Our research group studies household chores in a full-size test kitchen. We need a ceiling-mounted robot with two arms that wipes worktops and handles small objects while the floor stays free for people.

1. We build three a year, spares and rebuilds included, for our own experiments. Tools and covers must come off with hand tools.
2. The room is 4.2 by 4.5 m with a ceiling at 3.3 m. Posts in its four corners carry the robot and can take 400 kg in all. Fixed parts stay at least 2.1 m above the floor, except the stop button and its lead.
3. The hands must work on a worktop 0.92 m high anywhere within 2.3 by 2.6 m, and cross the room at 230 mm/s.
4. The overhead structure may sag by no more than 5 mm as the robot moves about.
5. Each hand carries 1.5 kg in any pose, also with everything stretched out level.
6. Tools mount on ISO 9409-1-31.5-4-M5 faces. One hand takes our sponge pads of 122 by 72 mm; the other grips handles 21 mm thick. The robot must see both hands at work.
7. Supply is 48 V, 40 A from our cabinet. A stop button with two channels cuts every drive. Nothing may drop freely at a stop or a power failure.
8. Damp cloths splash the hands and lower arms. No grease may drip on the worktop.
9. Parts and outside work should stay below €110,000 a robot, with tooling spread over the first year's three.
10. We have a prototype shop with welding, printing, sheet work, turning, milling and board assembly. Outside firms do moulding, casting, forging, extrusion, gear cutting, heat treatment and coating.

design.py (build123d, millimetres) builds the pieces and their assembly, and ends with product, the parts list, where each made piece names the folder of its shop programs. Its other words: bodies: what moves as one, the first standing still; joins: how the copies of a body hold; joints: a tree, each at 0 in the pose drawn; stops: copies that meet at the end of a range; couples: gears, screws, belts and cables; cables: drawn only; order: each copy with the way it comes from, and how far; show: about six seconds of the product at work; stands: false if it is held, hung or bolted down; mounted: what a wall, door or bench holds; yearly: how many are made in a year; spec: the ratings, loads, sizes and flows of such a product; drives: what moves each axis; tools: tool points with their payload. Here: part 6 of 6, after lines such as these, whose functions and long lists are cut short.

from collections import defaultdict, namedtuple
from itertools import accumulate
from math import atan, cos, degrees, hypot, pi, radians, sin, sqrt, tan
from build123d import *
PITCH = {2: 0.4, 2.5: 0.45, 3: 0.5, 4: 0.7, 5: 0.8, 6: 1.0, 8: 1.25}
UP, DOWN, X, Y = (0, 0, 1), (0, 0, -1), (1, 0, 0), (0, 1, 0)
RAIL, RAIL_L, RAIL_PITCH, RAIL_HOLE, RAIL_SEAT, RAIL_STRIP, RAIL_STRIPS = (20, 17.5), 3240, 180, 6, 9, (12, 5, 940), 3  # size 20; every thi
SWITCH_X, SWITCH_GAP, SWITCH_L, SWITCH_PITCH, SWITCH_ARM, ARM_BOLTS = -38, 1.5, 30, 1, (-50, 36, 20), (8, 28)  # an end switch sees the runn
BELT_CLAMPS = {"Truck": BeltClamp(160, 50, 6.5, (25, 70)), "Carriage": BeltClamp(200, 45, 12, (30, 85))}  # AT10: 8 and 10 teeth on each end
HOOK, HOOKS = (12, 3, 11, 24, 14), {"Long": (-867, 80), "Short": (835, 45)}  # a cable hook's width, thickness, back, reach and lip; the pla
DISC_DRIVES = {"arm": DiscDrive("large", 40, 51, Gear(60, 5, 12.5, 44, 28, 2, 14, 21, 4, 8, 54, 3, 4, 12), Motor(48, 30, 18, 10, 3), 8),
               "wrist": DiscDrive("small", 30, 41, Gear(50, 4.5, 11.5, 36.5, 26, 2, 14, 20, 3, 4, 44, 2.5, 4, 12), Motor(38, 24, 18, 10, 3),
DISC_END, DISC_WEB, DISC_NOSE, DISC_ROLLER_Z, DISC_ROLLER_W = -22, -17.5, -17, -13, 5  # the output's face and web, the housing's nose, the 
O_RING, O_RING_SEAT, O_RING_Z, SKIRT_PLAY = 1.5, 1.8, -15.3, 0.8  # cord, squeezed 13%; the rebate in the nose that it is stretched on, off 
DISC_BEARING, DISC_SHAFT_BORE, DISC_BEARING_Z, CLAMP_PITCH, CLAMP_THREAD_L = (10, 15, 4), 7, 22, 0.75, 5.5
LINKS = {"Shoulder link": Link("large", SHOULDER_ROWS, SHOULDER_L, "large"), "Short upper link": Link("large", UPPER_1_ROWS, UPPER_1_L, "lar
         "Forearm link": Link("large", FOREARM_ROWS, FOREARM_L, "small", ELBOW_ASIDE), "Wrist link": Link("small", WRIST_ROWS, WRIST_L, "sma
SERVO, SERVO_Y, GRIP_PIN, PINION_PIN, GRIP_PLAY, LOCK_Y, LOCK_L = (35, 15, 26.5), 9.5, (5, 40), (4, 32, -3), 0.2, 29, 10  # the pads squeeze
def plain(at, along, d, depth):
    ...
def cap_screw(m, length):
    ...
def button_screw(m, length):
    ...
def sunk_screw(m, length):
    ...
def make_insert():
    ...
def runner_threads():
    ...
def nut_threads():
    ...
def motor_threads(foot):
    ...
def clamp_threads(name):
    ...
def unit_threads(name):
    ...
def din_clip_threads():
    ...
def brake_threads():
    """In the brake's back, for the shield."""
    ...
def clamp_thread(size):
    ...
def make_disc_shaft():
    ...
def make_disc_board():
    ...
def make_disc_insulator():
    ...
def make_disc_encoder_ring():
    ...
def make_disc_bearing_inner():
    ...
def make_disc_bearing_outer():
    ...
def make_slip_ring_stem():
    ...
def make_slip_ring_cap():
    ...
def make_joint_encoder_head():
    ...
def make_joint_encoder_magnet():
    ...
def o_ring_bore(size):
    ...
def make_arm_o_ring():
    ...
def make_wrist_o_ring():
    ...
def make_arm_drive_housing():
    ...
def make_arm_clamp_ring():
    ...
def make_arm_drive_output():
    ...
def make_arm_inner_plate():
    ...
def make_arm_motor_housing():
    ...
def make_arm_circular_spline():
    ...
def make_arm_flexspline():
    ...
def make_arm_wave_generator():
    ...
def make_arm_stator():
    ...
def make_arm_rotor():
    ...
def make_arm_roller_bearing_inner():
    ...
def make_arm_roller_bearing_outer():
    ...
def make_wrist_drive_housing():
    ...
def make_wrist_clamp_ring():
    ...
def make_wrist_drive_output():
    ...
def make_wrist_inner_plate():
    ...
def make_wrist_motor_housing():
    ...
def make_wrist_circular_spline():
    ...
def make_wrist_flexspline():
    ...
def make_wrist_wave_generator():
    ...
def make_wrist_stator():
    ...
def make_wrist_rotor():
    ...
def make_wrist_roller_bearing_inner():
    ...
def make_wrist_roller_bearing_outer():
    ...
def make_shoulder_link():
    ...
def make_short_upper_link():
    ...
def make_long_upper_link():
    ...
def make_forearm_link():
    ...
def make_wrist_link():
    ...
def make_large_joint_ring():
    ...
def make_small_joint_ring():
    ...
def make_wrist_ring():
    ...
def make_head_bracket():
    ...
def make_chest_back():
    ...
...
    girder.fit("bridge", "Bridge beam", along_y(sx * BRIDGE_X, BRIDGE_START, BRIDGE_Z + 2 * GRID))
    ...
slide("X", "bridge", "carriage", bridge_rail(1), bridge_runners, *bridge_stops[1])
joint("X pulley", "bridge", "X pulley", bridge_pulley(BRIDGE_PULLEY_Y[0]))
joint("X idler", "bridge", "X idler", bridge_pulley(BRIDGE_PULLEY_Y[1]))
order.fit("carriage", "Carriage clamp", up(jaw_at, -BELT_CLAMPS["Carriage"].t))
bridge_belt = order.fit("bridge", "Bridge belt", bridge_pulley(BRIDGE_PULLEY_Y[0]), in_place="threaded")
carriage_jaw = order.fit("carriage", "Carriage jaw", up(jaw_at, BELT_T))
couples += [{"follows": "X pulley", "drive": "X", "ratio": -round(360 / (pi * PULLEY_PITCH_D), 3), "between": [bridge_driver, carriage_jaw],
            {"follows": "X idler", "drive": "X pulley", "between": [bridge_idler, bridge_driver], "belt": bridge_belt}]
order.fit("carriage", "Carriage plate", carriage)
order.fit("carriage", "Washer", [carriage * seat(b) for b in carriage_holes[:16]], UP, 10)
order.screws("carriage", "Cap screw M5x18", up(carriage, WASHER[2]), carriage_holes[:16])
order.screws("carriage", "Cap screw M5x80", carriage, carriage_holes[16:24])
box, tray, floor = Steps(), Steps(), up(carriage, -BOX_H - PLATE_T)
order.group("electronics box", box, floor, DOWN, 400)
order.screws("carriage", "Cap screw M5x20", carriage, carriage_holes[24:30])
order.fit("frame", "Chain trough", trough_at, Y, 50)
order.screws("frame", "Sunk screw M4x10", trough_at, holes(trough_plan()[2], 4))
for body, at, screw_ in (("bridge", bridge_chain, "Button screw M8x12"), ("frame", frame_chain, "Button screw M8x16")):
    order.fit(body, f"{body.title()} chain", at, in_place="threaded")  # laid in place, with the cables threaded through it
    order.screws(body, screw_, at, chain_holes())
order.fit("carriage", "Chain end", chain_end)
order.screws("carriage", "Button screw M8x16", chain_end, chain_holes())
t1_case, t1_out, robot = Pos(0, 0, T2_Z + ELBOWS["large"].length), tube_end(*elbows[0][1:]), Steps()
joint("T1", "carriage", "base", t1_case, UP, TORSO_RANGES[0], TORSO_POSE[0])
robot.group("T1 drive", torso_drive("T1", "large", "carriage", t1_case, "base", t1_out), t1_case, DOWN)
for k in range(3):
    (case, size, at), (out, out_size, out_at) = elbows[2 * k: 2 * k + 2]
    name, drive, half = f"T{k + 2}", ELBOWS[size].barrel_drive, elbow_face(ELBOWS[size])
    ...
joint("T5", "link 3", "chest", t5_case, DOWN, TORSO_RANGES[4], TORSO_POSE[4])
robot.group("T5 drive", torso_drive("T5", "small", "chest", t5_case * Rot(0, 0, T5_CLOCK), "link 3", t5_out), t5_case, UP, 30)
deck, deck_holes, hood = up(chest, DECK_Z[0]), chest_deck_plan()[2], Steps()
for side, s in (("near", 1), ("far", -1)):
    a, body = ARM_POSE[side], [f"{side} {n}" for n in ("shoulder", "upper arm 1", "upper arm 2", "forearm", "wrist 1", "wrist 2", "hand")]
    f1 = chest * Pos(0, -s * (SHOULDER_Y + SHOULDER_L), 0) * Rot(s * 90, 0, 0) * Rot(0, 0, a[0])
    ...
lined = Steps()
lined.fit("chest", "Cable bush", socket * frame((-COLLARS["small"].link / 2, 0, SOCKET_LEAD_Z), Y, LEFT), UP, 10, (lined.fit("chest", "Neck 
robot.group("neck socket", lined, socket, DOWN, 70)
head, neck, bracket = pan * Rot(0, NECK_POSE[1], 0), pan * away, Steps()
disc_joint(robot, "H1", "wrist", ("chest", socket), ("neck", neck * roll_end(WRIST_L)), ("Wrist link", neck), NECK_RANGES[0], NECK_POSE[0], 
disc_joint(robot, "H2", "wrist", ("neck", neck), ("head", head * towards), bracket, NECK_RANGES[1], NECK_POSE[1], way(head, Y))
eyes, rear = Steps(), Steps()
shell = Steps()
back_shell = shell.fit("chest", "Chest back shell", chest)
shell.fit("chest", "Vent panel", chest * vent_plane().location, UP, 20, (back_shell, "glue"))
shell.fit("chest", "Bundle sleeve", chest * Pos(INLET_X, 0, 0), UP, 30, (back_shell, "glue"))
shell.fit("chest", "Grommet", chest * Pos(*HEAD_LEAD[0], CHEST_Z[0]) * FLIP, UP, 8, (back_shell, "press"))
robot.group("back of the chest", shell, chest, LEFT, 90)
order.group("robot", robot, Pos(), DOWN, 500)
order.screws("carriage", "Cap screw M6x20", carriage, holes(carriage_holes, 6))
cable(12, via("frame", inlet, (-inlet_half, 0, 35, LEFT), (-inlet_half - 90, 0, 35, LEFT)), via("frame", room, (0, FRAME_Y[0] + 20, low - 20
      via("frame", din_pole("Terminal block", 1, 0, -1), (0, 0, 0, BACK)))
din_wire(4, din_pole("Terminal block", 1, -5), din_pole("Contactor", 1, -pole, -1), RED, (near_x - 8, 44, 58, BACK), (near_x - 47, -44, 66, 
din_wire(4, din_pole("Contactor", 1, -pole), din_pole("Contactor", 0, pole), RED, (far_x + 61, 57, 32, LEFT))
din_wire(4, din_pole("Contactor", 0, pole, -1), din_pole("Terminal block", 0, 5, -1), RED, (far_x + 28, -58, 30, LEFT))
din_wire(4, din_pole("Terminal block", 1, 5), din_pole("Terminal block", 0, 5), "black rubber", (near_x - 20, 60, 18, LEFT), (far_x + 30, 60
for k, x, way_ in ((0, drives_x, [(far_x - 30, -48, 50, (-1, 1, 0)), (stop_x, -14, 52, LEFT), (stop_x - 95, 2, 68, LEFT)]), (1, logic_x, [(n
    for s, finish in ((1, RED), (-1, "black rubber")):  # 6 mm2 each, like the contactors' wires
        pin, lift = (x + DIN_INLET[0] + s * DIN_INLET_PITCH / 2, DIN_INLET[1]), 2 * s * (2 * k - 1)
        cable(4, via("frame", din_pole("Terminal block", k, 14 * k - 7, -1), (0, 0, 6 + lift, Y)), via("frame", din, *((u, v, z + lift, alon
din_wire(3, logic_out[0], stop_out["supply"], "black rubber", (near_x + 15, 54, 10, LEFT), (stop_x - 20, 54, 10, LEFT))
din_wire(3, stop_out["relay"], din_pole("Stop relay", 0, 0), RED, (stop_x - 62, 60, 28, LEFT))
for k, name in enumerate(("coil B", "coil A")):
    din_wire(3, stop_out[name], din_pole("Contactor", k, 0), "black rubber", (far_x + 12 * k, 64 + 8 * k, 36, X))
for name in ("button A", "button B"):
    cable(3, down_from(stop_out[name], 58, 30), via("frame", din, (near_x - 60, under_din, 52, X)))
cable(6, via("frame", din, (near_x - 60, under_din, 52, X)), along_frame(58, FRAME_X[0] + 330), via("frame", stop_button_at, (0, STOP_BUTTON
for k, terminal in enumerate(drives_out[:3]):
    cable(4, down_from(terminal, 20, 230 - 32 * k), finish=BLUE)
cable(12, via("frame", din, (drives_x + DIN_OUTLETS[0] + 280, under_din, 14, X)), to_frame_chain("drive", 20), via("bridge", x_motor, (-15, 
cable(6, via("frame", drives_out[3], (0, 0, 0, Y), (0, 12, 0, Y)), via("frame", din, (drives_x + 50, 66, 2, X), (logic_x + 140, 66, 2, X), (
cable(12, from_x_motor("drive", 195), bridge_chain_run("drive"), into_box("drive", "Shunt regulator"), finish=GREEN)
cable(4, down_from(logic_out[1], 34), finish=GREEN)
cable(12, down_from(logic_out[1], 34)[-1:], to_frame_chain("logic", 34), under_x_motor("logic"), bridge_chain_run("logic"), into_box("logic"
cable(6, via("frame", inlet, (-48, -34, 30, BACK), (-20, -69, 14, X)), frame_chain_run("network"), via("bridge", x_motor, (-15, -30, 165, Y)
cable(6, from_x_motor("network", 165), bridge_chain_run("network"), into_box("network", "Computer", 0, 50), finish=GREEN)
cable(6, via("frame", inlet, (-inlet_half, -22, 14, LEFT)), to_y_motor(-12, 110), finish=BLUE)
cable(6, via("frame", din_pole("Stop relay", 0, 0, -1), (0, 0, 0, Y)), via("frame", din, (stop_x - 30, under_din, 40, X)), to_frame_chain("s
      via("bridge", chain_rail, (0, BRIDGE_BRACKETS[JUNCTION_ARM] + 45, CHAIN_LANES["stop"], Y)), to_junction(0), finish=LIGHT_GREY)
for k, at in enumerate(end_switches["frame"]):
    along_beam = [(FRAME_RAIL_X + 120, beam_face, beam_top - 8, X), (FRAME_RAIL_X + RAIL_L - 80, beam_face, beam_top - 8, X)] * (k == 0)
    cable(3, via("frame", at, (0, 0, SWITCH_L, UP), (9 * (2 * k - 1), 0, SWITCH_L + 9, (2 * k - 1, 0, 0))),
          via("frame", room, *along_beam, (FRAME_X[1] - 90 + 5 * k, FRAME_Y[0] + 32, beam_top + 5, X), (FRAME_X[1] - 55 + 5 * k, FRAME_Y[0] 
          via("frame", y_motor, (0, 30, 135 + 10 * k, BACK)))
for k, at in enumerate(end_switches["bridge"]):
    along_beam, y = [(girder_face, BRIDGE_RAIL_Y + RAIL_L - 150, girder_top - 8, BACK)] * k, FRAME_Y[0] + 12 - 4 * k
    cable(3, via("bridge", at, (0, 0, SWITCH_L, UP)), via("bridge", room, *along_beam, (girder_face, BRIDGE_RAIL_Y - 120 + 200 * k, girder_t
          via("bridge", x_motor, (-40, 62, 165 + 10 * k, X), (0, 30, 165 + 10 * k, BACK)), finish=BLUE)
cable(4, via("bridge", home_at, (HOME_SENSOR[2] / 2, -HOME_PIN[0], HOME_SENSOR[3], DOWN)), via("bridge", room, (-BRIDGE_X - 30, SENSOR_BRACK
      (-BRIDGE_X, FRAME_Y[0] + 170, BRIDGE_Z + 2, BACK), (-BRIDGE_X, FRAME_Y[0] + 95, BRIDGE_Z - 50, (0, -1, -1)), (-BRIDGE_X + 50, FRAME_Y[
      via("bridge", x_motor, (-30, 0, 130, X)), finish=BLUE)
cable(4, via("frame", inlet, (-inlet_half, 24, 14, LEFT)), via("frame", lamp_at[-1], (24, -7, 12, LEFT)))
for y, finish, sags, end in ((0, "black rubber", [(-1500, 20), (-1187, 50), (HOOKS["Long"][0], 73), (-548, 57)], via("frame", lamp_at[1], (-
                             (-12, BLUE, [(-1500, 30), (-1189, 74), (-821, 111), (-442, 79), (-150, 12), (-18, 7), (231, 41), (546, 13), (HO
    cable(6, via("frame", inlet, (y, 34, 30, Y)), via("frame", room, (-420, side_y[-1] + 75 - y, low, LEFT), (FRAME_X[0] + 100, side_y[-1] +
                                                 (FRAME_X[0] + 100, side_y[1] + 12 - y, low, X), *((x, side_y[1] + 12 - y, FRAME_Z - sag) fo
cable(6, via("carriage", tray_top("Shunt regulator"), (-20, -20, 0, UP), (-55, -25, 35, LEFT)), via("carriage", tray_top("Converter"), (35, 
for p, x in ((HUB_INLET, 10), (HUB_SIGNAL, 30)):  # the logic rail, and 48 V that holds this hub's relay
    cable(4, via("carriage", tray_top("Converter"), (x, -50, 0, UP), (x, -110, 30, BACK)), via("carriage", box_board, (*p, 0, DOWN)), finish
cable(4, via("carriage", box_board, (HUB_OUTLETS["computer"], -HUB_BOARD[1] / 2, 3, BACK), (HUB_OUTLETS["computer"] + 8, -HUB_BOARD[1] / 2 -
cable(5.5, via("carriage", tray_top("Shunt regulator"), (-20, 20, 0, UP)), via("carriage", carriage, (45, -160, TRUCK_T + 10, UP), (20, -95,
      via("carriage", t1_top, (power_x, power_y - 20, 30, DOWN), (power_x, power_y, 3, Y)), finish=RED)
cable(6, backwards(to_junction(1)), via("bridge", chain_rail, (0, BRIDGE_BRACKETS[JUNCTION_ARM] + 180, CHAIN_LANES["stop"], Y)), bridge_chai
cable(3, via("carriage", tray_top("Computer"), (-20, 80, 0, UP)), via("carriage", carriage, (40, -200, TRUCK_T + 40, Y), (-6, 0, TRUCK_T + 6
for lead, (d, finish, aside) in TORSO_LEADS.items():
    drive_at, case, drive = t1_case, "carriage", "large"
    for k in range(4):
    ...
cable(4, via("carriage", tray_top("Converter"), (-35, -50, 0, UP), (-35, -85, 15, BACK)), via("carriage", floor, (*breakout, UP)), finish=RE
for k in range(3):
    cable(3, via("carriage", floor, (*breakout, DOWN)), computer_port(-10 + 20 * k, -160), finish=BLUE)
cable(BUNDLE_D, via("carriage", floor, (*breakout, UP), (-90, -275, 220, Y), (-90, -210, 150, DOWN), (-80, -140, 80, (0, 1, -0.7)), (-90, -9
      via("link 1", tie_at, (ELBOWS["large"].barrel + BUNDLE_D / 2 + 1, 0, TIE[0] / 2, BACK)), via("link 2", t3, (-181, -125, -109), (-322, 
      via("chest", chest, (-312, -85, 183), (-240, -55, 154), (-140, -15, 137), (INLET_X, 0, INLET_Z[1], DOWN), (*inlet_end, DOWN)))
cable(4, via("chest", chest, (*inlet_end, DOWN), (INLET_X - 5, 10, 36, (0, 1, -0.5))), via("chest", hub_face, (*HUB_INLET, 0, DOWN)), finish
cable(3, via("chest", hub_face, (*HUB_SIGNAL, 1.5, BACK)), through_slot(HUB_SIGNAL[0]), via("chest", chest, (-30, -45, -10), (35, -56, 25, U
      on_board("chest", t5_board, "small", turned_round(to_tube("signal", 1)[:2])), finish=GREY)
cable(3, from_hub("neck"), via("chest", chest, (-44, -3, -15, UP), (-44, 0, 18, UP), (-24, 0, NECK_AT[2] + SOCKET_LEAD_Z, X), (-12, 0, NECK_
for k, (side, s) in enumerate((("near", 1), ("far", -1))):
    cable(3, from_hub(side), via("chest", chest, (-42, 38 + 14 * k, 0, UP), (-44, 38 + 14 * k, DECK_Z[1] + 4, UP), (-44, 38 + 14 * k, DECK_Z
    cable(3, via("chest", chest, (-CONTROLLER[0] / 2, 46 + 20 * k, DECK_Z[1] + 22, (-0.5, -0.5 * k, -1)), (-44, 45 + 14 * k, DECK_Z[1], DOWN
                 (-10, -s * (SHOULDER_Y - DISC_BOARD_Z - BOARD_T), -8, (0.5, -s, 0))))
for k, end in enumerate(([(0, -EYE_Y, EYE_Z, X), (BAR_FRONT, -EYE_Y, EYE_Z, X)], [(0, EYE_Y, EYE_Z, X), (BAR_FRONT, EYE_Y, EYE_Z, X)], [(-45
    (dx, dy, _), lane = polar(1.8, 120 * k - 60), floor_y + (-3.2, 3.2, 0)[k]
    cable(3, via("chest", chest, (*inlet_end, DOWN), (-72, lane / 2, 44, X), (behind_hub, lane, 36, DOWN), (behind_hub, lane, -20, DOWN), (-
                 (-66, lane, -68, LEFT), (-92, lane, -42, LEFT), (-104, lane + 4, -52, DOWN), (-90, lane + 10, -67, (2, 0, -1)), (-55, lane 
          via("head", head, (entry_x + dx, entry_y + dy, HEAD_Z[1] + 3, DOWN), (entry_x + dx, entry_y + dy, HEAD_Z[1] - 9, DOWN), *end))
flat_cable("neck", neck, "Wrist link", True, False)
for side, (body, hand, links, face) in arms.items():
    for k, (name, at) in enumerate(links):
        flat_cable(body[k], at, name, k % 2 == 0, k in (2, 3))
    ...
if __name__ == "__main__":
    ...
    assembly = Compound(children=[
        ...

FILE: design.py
        *copies("Arm drive housing", make_arm_drive_housing()),  # Arm drive housing
        *copies("Arm roller bearing inner", make_arm_roller_bearing_inner()),  # Arm roller bearing inner
        *copies("Arm roller bearing outer", make_arm_roller_bearing_outer()),  # Arm roller bearing outer
        *copies("Arm clamp ring", make_arm_clamp_ring()),  # Arm clamp ring
        *copies("Arm drive output", make_arm_drive_output()),  # Arm drive output
        *copies("Arm inner plate", make_arm_inner_plate()),  # Arm inner plate
        *copies("Arm flexspline", make_arm_flexspline()),  # Arm flexspline
        *copies("Arm circular spline", make_arm_circular_spline()),  # Arm circular spline
        *copies("Disc shaft", make_disc_shaft()),  # Disc shaft
        *copies("Arm rotor", make_arm_rotor()),  # Arm rotor
        *copies("Arm wave generator", make_arm_wave_generator()),  # Arm wave generator
        *copies("Disc bearing inner", make_disc_bearing_inner()),  # Disc bearing inner
        *copies("Disc bearing outer", make_disc_bearing_outer()),  # Disc bearing outer
        *copies("Arm motor housing", make_arm_motor_housing()),  # Arm motor housing
        *copies("Arm stator", make_arm_stator()),  # Arm stator
        *copies("Cap screw M3x30", cap_screw(3, 30)),  # Cap screw M3x30
        *copies("Disc encoder ring", make_disc_encoder_ring()),  # Disc encoder ring
        *copies("Disc insulator", make_disc_insulator()),  # Disc insulator
        *copies("Disc board", make_disc_board()),  # Disc board
        *copies("Cap screw M2x6", cap_screw(2, 6)),  # Cap screw M2x6
        *copies("Slip ring stem", make_slip_ring_stem()),  # Slip ring stem
        *copies("Slip ring cap", make_slip_ring_cap()),  # Slip ring cap
        *copies("Joint encoder head", make_joint_encoder_head()),  # Joint encoder head
        *copies("Joint encoder magnet", make_joint_encoder_magnet()),  # Joint encoder magnet
        *copies("Arm O-ring", make_arm_o_ring()),  # Arm O-ring
        *copies("Wrist O-ring", make_wrist_o_ring()),  # Wrist O-ring
        *copies("Sunk screw M3x8", sunk_screw(3, 8)),  # Sunk screw M3x8
        *copies("Shoulder link", make_shoulder_link()),  # Shoulder link
        *copies("Large joint ring", make_large_joint_ring()),  # Large joint ring
        *copies("Short upper link", make_short_upper_link()),  # Short upper link
        *copies("Long upper link", make_long_upper_link()),  # Long upper link
        *copies("Forearm link", make_forearm_link()),  # Forearm link
        *copies("Wrist drive housing", make_wrist_drive_housing()),  # Wrist drive housing
        *copies("Wrist roller bearing inner", make_wrist_roller_bearing_inner()),  # Wrist roller bearing inner
        *copies("Wrist roller bearing outer", make_wrist_roller_bearing_outer()),  # Wrist roller bearing outer
        *copies("Wrist clamp ring", make_wrist_clamp_ring()),  # Wrist clamp ring
        *copies("Wrist drive output", make_wrist_drive_output()),  # Wrist drive output
        *copies("Wrist inner plate", make_wrist_inner_plate()),  # Wrist inner plate
        *copies("Wrist flexspline", make_wrist_flexspline()),  # Wrist flexspline
        *copies("Wrist circular spline", make_wrist_circular_spline()),  # Wrist circular spline
        *copies("Wrist rotor", make_wrist_rotor()),  # Wrist rotor
        *copies("Wrist wave generator", make_wrist_wave_generator()),  # Wrist wave generator
        *copies("Wrist motor housing", make_wrist_motor_housing()),  # Wrist motor housing
        *copies("Wrist stator", make_wrist_stator()),  # Wrist stator
        *copies("Cap screw M2.5x30", cap_screw(2.5, 30)),  # Cap screw M2.5x30
        *copies("Wrist link", make_wrist_link()),  # Wrist link
        *copies("Small joint ring", make_small_joint_ring()),  # Small joint ring
        *copies("Wrist ring", make_wrist_ring()),  # Wrist ring
        *copies("Wide tape", make_wide_tape()),  # Wide tape
        *copies("Gripper body", make_gripper_body()),  # Gripper body
        *copies("Insert", make_insert()),  # Insert
        *copies("Driven finger", make_driven_finger()),  # Driven finger
        *copies("Servo plug", make_servo_plug()),  # Servo plug
        *copies("Servo case", make_servo_case()),  # Servo case
        *copies("Servo output", make_servo_output()),  # Servo output
        *copies("Following finger", make_following_finger()),  # Following finger
        *copies("Long pin", make_long_pin()),  # Long pin
        *copies("Pinion pin", make_pinion_pin()),  # Pinion pin
        *copies("Cap screw M3x18", cap_screw(3, 18)),  # Cap screw M3x18
        *copies("Thumb screw", make_thumb_screw()),  # Thumb screw
        *copies("Finger tip", make_finger_tip()),  # Finger tip
        *copies("Grip pad", make_grip_pad()),  # Grip pad
        *copies("Camera stick", make_camera_stick()),  # Camera stick
        *copies("Narrow tape", make_narrow_tape()),  # Narrow tape
        *copies("Pad stem", make_pad_stem()),  # Pad stem
        *copies("Pad holder", make_pad_holder()),  # Pad holder
        *copies("Cap screw M3x35", cap_screw(3, 35)),  # Cap screw M3x35
        *copies("Wiping pad", make_wiping_pad()),  # Wiping pad
        *copies("Arm controller", make_arm_controller()),  # Arm controller
        *copies("Controller hood", make_controller_hood()),  # Controller hood
        *copies("Neck socket", make_neck_socket()),  # Neck socket
        *copies("Cap screw M4x14", cap_screw(4, 14)),  # Cap screw M4x14
        *copies("Chest back", make_chest_back()),  # Chest back
        *copies("Button screw M4x10", button_screw(4, 10)),  # Button screw M4x10
        *copies("Button screw M3x12", button_screw(3, 12)),  # Button screw M3x12
        *copies("Head bracket", make_head_bracket()),  # Head bracket
        *copies("Camera bar", make_camera_bar()),  # Camera bar
        *copies("Camera", make_camera()),  # Camera
        *copies("Cap screw M3x8", cap_screw(3, 8)),  # Cap screw M3x8
        *copies("Head back shell", make_head_back_shell()),  # Head back shell
        *copies("Depth camera", make_depth_camera()),  # Depth camera
        *copies("Head front shell", make_head_front_shell()),  # Head front shell
        *copies("Button screw M3x6", button_screw(3, 6)),  # Button screw M3x6
        *copies("Chest back shell", make_chest_back_shell()),  # Chest back shell
        *copies("Vent panel", make_vent_panel()),  # Vent panel
        *copies("Bundle sleeve", make_bundle_sleeve()),  # Bundle sleeve
        *copies("Grommet", make_grommet()),  # Grommet
        *copies("Chest front shell", make_chest_front_shell()),  # Chest front shell
    ])

ALU, HARD_ALU, NYLON = "aluminium 6061-T6", "aluminium 7075-T6", "PA12"
BLACK, WHITE, CARBON, SILVER = "black paint", "white paint", "#17171a paint", "aluminium"
DRIVE_PARTS = {"output flange": HARD_ALU, "pressure plate": HARD_ALU, "gear housing": HARD_ALU, "inner plate": HARD_ALU, "motor housing": HARD_ALU, "motor cap": HARD_ALU, "rotor shaft": "alloy steel 42CrMo4"}

MADE = {
    **dict.fromkeys(["Side beam", "Belt beam", "End beam", "Bridge beam", "Chain rail", "Truck block", "Truck spacer", "Chain trough", "Corner post", "Truck foot", "Truck shoe", "Sensor bracket"], ("aluminium 6063-T6", SILVER)),
    **dict.fromkeys(["Splice plate", "Bridge plate", "Truck plate", "Chain bracket", "Carriage plate", "Box side", "Box floor", "Truck jaw", "Carriage jaw", "Stop block", "Switch arm", "Torque tube", "Tube hub",
                     "Chest deck", "Chest back", "Tool adapter", "Corner plate", "End plate", "Rail strap", "Chain arm", "DIN bracket"], (ALU, SILVER)),
    **dict.fromkeys(["Block cap", "Torso mount", "Large coupler", "Small coupler", "Waist sleeve", "Shoulder plate", "Neck socket"], (ALU, BLACK)),
    **{f"{size} {part}": (material, "blackened steel" if "shaft" in part else SILVER if part in ("inner plate", "motor cap") else BLACK) for size in ("Large", "Small") for part, material in DRIVE_PARTS.items()},
    **{f"{size} {part}": (HARD_ALU, SILVER) for size in ("Arm", "Wrist") for part in ("drive housing", "clamp ring", "drive output", "inner plate", "motor housing")},
    **{f"{size} elbow": ("aluminium A356", BLACK) for size in ("Large", "Taper", "Small")},  # in temper T6
    **dict.fromkeys(["Large cover", "Taper cover", "Small cover", "Chest front shell", "Chest back shell", "Head front shell", "Head back shell", "Pad holder"], (NYLON, WHITE)),
    **dict.fromkeys(LINKS, ("aluminium A356", CARBON)),
    **dict.fromkeys(["Wrist sleeve", "Head bracket", "Large joint ring", "Small joint ring"], (NYLON, CARBON)),
    **dict.fromkeys(["Controller hood", "Finger tip", "Pad stem", "Belt guard"], (NYLON, BLACK)),
    **dict.fromkeys(["Vent panel", "Gripper body", "Driven finger", "Following finger"], (NYLON, "#55585e paint")),
    **dict.fromkeys(["Torso board", "Disc board", "Hub board", "Fuse board", "Stop board"], ("FR4", "green plastic")),
    "Wrist ring": (NYLON, "#b8babd paint"), "Rail strip": ("stainless steel 303", "stainless steel"), "Box tray": ("acetal (POM)", "#1f5c4a plastic"), "Brake shield": ("mild steel S235", "blackened steel"),
    "Long motor housing": (HARD_ALU, BLACK), "Long rotor shaft": (DRIVE_PARTS["rotor shaft"], "blackened steel"), "Long cable tube": (ALU, SILVER),
    "Cable tube": (ALU, SILVER), "Disc shaft": (HARD_ALU, SILVER), "Camera bar": ("aluminium 5052-H32", SILVER), "Grip pad": ("rubber NBR", "black rubber"),
    **dict.fromkeys(["Torso insulator", "Disc insulator"], ("silicone", "grey rubber"))}


def threads(bores, pitch=None):
    return [{"male": False, "d": b.d, "pitch": pitch or PITCH[b.d], "from": list(b.at), "to": list(Vector(b.at) + Vector(b.along) * b.depth)} for b in bores]


def male(d, z0, z1, pitch=None):
    return [{"male": True, "d": d, "pitch": pitch or PITCH[d], "from": [0, 0, z0], "to": [0, 0, z1]}]


def bought(name, finish, grams, **more):
    return {"bought": name, "finish": finish, "grams": grams, **more}


def unit(name, finish, **parts):
    """The parts of one bought unit, with their grams."""
    return {part.replace("_", " "): bought(name, finish, grams) for part, grams in parts.items()}


PULLEY_UNIT, RAIL_UNIT = "belt pulley block with ball bearings, AT10, 20 teeth", f"profile rail and carriage 20, standard, {RAIL_L} long, 17.8 kN"
CAMERA_UNIT, SERVO_UNIT = "network camera on a ball foot, 48 V 5 W over its network lead, M8 stud", "RS-485 servo 24 V, 0.9 N m, 2.5 N m peak, 35 x 15 x 26.5, with a pinion of 10 teeth"
BOUGHT = {
    "Rail": bought(RAIL_UNIT, "steel", 7500), "Runner": bought(RAIL_UNIT, "steel", 300, threads=threads(runner_threads())),
    "Slot nut": bought("T-slot nut for 1.5 inch profile, M8, steel", "zinc steel", 12, threads=threads(nut_threads())),
    "Gusset": bought("gusseted corner bracket for 1.5 inch profile, 76 x 76", SILVER, 140), "Ribbed bracket": bought("double gusseted corner bracket for 1.5 inch profile, 38 x 38 x 76", SILVER, 100),
    **unit("inductive reference switch with a stem, 24 V, 3 mm range", "black plastic", Home_sensor=70), **unit("inductive reference switch with a stem, 24 V, 3 mm range", "stainless steel", Home_sensor_pin=20),
    "Buffer": bought("rubber buffer 20 x 15, M6 stud", "black rubber", 12, threads=male(6, 0, -8)),
    "End switch": bought("inductive switch M8x1, 24 V, 2.5 mm range, normally closed", "steel", 15, threads=male(8, 0, SWITCH_L, SWITCH_PITCH)),
    "Switch nut": bought("thin nut M8x1", "steel", 3, threads=threads([plain((0, 0, 0), UP, 8, 4)], SWITCH_PITCH)),
    "Foot block": bought(PULLEY_UNIT, BLACK, 1300, threads=threads(motor_threads(True))), "Side block": bought(PULLEY_UNIT, BLACK, 620, threads=threads(motor_threads(False))),
    **unit(PULLEY_UNIT, "steel", Idler_pulley=290, Drive_pulley=330, Tube_pulley=460, Through_pulley=500),
    "Frame belt": bought("timing belt AT10, 25 wide, steel cords, 7310 long", "black rubber", 1130), "Bridge belt": bought("timing belt AT10, 25 wide, steel cords, 6760 long", "black rubber", 1100),
    **{f"{n} clamp": bought(f"belt clamp plate AT10, 25 wide, {c.length} long, {c.t} thick", SILVER, round(0.0027 * c.length * c.w * c.t), threads=threads(clamp_threads(n))) for n, c in BELT_CLAMPS.items()},
    **unit("servo gear motor 48 V 400 W, planetary 20:1, 23 N m, with driver, absolute encoder and brake", BLACK, Gear_motor_case=2700, Gear_motor_output=150),
    "Bridge chain": bought("cable chain 68 x 32, 46 mm links, 2.7 m", "black plastic", 2000, material="PA6-GF30"),
    "Frame chain": bought("cable chain 68 x 32, 46 mm links, 1.8 m", "black plastic", 1300, material="PA6-GF30"),
    "Chain end": bought("end bracket for cable chain 68 x 32", "black plastic", 35, material="PA6-GF30"),
    **{f"{n} cable hook": bought(f"nylon cable hook {z} long, M8 stud", "white plastic", 9, material="PA6", threads=male(8, 0, -10)) for n, (_, z) in HOOKS.items()},
    "Computer": bought("fanless computer 24 V 90 W, with RS-485, EtherCAT, USB 3 and network ports", BLACK, 2400, threads=threads(unit_threads("Computer"))),
    "Converter": bought("two-channel DC converter 48 V to 24 V, 2 x 240 W, fused", SILVER, 750, threads=threads(unit_threads("Converter"))),
    "Shunt regulator": bought("shunt regulator 48 V, 300 W braking, with fused outlets", "dark grey plastic", 480, threads=threads(unit_threads("Shunt regulator"))),
    "DIN rail": bought("slotted top-hat rail EN 60715, 35 x 7.5, 1150 long, steel", "zinc steel", 370), "DIN clip": bought("top-hat rail clip for circuit boards, with two M3 bushes", "black plastic", 8, material="PA6", threads=threads(din_clip_threads())),
    "Contactor": bought("DC contactor 48 V 50 A for top-hat rail, 48 V coil with suppressor", "dark grey plastic", 320), "Stop relay": bought("relay on a top-hat rail socket, 48 V coil, 6 A", "#d9792b plastic", 70),
    "Terminal block": bought("two-pole distribution terminal for top-hat rail, 10 mm2, 57 A", "grey plastic", 55), "Junction box": bought("junction box 40 x 64 x 66 with a lug and four terminals, 48 V", "white plastic", 90),
    "Signal lamp": bought("signal lamp 48 V 1 W, red, M8 stud", "#ff3a22 plastic", 60, threads=male(8, 0, -10)),
    "Room camera": bought(CAMERA_UNIT, "white plastic", 420, threads=male(8, 0, -10)), "Room camera front": bought(CAMERA_UNIT, "black plastic", 30),
    "Inlet box": bought("junction box with keyed 48 V 50 A power and network socket, network switch, fuses and earth stud", "grey plastic", 420),
    "Stop button": bought("mushroom stop button in a yellow box with lugs, two channels, 48 V", "yellow plastic", 190),
    **unit("strain wave gear set, size 32, 160:1, 281 N m mean, 484 N m peak", "steel", Large_circular_spline=450, Large_flexspline=130, Large_wave_generator=310),
    **unit("strain wave gear set, size 25, 160:1, 140 N m mean, 229 N m peak", "steel", Small_circular_spline=200, Small_flexspline=70, Small_wave_generator=150),
    **unit("strain wave gear set, size 17, short cup, 136:1, 27 N m mean, 37 N m peak", "steel", Arm_circular_spline=48, Arm_flexspline=14, Arm_wave_generator=38),
    **unit("strain wave gear set, size 14, short cup, 110:1, 7.7 N m mean, 12 N m peak", "steel", Wrist_circular_spline=30, Wrist_flexspline=10, Wrist_wave_generator=22),
    **unit("frameless motor 85 x 21, 48 V 9 A, 2.3 N m, 7 N m peak", "copper", Large_stator=470, Large_rotor=90),
    **unit("frameless motor 60 x 18, 48 V 3.5 A, 0.83 N m, 2.5 N m peak", "copper", Small_stator=235, Small_rotor=60),
    **unit("frameless motor 60 x 25, 48 V 4.8 A, 1.15 N m, 3.4 N m peak", "copper", Long_stator=305, Long_rotor=83),
    **unit("frameless motor 48 x 10, potted, 24 V 1.5 A, 0.28 N m, 0.8 N m peak", "copper", Arm_stator=95, Arm_rotor=31),
    **unit("frameless motor 38 x 10, potted, 24 V 1 A, 0.11 N m, 0.3 N m peak", "copper", Wrist_stator=58, Wrist_rotor=12),
    **unit("crossed roller bearing 70 x 100 x 13", "steel", Large_roller_bearing_inner=155, Large_roller_bearing_outer=195),
    **unit("crossed roller bearing 50 x 80 x 13", "steel", Small_roller_bearing_inner=115, Small_roller_bearing_outer=155),
    **unit("crossed roller bearing 40 x 51 x 5", "steel", Arm_roller_bearing_inner=12, Arm_roller_bearing_outer=15),
    **unit("crossed roller bearing 30 x 41 x 5", "steel", Wrist_roller_bearing_inner=9, Wrist_roller_bearing_outer=12),
    **unit("BEARING 6804", "steel", Shaft_bearing_inner=6, Shaft_bearing_outer=12), **unit("sealed ball bearing 6700-2RS, 10 x 15 x 4", "steel", Disc_bearing_inner=0.6, Disc_bearing_outer=1.3),
    **unit("spring brake 48 V 12 W, 3 N m, 70 x 13, shut without power", "steel", Large_brake_body=270, Large_brake_disc=45),
    **unit("spring brake 48 V 9 W, 1.4 N m, 60 x 13, shut without power", "steel", Small_brake_body=190, Small_brake_disc=30),
    **unit("capsule slip ring, 6 ways, 4 A", "black plastic", Slip_ring_stem=5, Slip_ring_cap=4),
    "Servo case": bought(SERVO_UNIT, "dark grey plastic", 42, threads=threads(servo_threads())), "Servo output": bought(SERVO_UNIT, "steel", 19),
    "Joint encoder head": bought("absolute magnetic angle sensor 9 x 2, 3.3 V, 12 bits, PWM output", "black plastic", 0.5), "Joint encoder magnet": bought("encoder magnet in a cap 18 x 5", "dark grey plastic", 1.5),
    **{f"{size.title()} O-ring": {"bought": f"ORING {o_ring_bore(size)}x{O_RING}"} for size in DISC_DRIVES},
    "Large output seal": bought("shaft seal 76 x 88 x 4", "black rubber", 8, material="rubber NBR"), "Small output seal": bought("shaft seal 56 x 68 x 4", "black rubber", 6, material="rubber NBR"),
    "Input seal": bought("shaft seal 20 x 28 x 4", "black rubber", 2, material="rubber NBR"),
    "Rotor encoder ring": bought("multi-pole nonius encoder ring on a steel hub, 17.5 H6 x 44", "dark grey plastic", 27, material="stainless steel 430"),
    "Output encoder ring": bought("multi-pole nonius encoder ring on a steel hub, 14 H6 x 29", "dark grey plastic", 6, material="stainless steel 430"),
    "Disc encoder ring": bought("encoder ring magnet 10 x 22 x 1.5, NdFeB N42SH, magnetised across its diameter", "dark grey plastic", 3.4),
    "Arm controller": bought("arm controller 24 V, 25 W mean, 100 W peak, RS-485", "dark grey plastic", 160, threads=threads(controller_threads())),
    "Camera": bought("wide-angle camera 29 x 29 with lens, USB 3, 5 V 3 W", BLACK, 110, threads=threads(camera_threads())),
    "Depth camera": bought("depth camera module, USB 3, 5 V 2 W", BLACK, 20, threads=threads(depth_camera_threads())),
    "Force sensor": bought("six-axis force and torque sensor 45 x 16, 5 V", "steel", 92, threads=threads(sensor_threads())),
    "Sensor amplifier": bought("six-channel strain gauge amplifier 24 V, RS-485", "green plastic", 14),
    "Wide tape": bought("polyimide tape 38 wide", "#4f300a plastic", 9), "Narrow tape": bought("polyimide tape 11 wide", "#4f300a plastic", 14),
    "Thumb screw": bought("flat thumb screw M3x10", "steel", 3, threads=male(3, 0, -LOCK_L)), "Servo plug": bought("servo plug, four ways", "white plastic", 0.3),
    "Cable tie": bought("cable tie 4.8 x 450", "black plastic", 3, material="PA6", flexible=True), "Board spacer": bought("nylon spacer 3.2 x 6 x 6", "white plastic", 0.2),
    "Cable bush": bought("slit nylon cable bush 12 x 5", "black plastic", 0.3, material="PA6"), "Hole plug": bought("ribbed hole plug 8", "black plastic", 0.3, material="LDPE"),
    "Bundle sleeve": bought("slit rubber cable sleeve 14 x 18", "black rubber", 2, material="rubber NBR"), "Grommet": bought("slit rubber grommet 8 x 18", "black rubber", 1, material="rubber NBR"),
    "Camera stick": bought("panorama camera on a telescopic stick", "black plastic", 230, prop=True), "Wiping pad": bought("microfibre sponge pad 122 x 72", "white fabric", 15, material="foam"),
    "Insert": {"bought": "INSERT M3x4"}, "Nut": {"bought": "ISO4032 M3"}, "Lock nut": {"bought": "ISO4032 M6"}, "Truck nut": {"bought": "ISO4032 M8"}, "Washer": {"bought": "ISO7089 M5"},
    "Bright screw M8x16": {"bought": "ISO7380 M8x16", "finish": "zinc steel"}, "Set screw": {"bought": "ISO4026 M6x16"}, "Long pin": {"bought": "ISO2338 5x40"}, "Pinion pin": {"bought": "ISO2338 4x32"}}
SCREW_STANDARDS = {"Cap": "ISO4762", "Button": "ISO7380", "Sunk": "ISO10642", "Hex": "ISO4017"}


def piece(name):
    if name in MADE:
        return {"folder": name.lower().replace(" ", "_"), "material": MADE[name][0], "finish": MADE[name][1]}
    return BOUGHT.get(name) or {"bought": f"{SCREW_STANDARDS[name.split()[0]]} {name.split()[-1]}", **({"finish": "blackened steel"} if "M8" in name else {})}


pieces = {name: piece(name) for name in places}
for name in ("Large joint ring", "Small joint ring", "Wrist ring"):
    pieces[name]["flexible"] = True
for size in ("Large", "Small"):
    pieces[f"{size} brake body"]["threads"] = threads(brake_threads())
for size in DISC_DRIVES:
    for part, is_male in (("clamp ring", True), ("drive housing", False)):
        pieces[f"{size.title()} {part}"]["threads"] = [{**male(clamp_thread(size), DISC_NOSE, DISC_ROLLER_Z - 0.5, CLAMP_PITCH)[0], "male": is_male}]

product = {
    "name": "Ceiling-hung two-arm home robot",
    "yearly": 3,
    "pieces": pieces, "bodies": dict(bodies), "joins": joins, "joints": joints, "stops": stops, "couples": couples, "drives": drives, "tools": tools,
    # Supply: 48 V, 40 A from the lab's cabinet to the inlet box, where it is fused and the frame is earthed. The lamps and the room camera hang on it there.
    #   From the terminal block on the end beam's rail it goes to the logic's fuse board, which feeds the converter's first channel and the stop board.
    # 48 V drives rail, 30 A, behind two contactors in series; each channel of the stop button drops one, through its relay on the stop board. The drives' fuse board feeds both
    #   gantry gear motors (own drivers, encoders, brakes, and inputs for the end switches and the reference switch) and the shunt regulator, which burns what the torso gives back.
    #   From there 15 A go to the five torso boards (motor bridge with three shunts, brake switch, both encoder heads), chained through the cable tubes.
    # 48 V stop line, 1.2 A, from the stop relay, by a lead of its own through the bridge's junction box. It alone feeds the torso's brake coils and gate drivers and the chest hub's relay,
    #   and no motor can feed it back: when it opens, the bridges are dead and the brakes shut, whatever the drives rail and the programs do.
    # 24 V logic rail, 10 A, from the converter's first channel through the box's hub board (5 A fuse) to the computer.
    # 24 V arms rail, 10 A, from its second channel, which hangs on the drives rail, through the outer bundle to the chest's hub. That feeds each arm controller (4 A fuse, as
    #   the slip rings) and the neck (2 A). Flat cables and slip rings chain the disc boards (motor bridge, shunt, thermistor, rotor encoder, absolute joint encoder), and
    #   end at the wrist's amplifier, which reads the force sensor and passes 24 V and the bus on to the gripper's servo.
    # The arms have no brakes. At a stop the hub's relay lays 1 ohm across their rail, so that their motors brake them through the bridges'
    #   diodes, and a loaded arm sinks at about 0.2 m/s.
    # Data: the computer's network lead carries EtherCAT to the X motor, and on by the inlet box to the Y motor; its other pairs reach the lab and the room camera.
    #   Its RS-485 bus joins the stop line at T1, and runs with it through T1 to T5 to the chest's hub, the arm controllers and the neck.
    #   Three USB 3 leads, which also feed the head's cameras, run from it through the outer bundle.
    # A lead with several cores is drawn as one cable, without its plugs
    "cables": cables,
    "order": order,
    "show": [{"move": {"X": -160, "Y": 90, "far A7": 40, "H1": 20}, "seconds": 1.2},
             {"move": {"X": 140, "Y": -60, "far A7": -30, "H1": 45, "near A7": 25}, "seconds": 1.6},
             {"move": {"X": 300, "Y": -220, "T1": 30, "T2": 25, "T3": -42, "T4": 17, "T5": 18, "H1": -48, "H2": -35,
                       "near A1": -35, "near A2": -12, "near A3": 15, "near A4": 35, "near A5": 25, "near A6": 25, "near A7": -20,
                       "far A1": -20, "far A2": -10, "far A3": 12, "far A4": 20, "far A5": 25, "far A6": -25, "far A7": 0}, "seconds": 2.2},
             {"move": {j["joint"]: 0 for j in drives}, "seconds": 2.2}],
    "stands": False, "mounted": mounted,  # the end beams run just above two walls; the building's posts in the room's corners carry them
    "spec": {"grams": 320000, "volts": 48}}
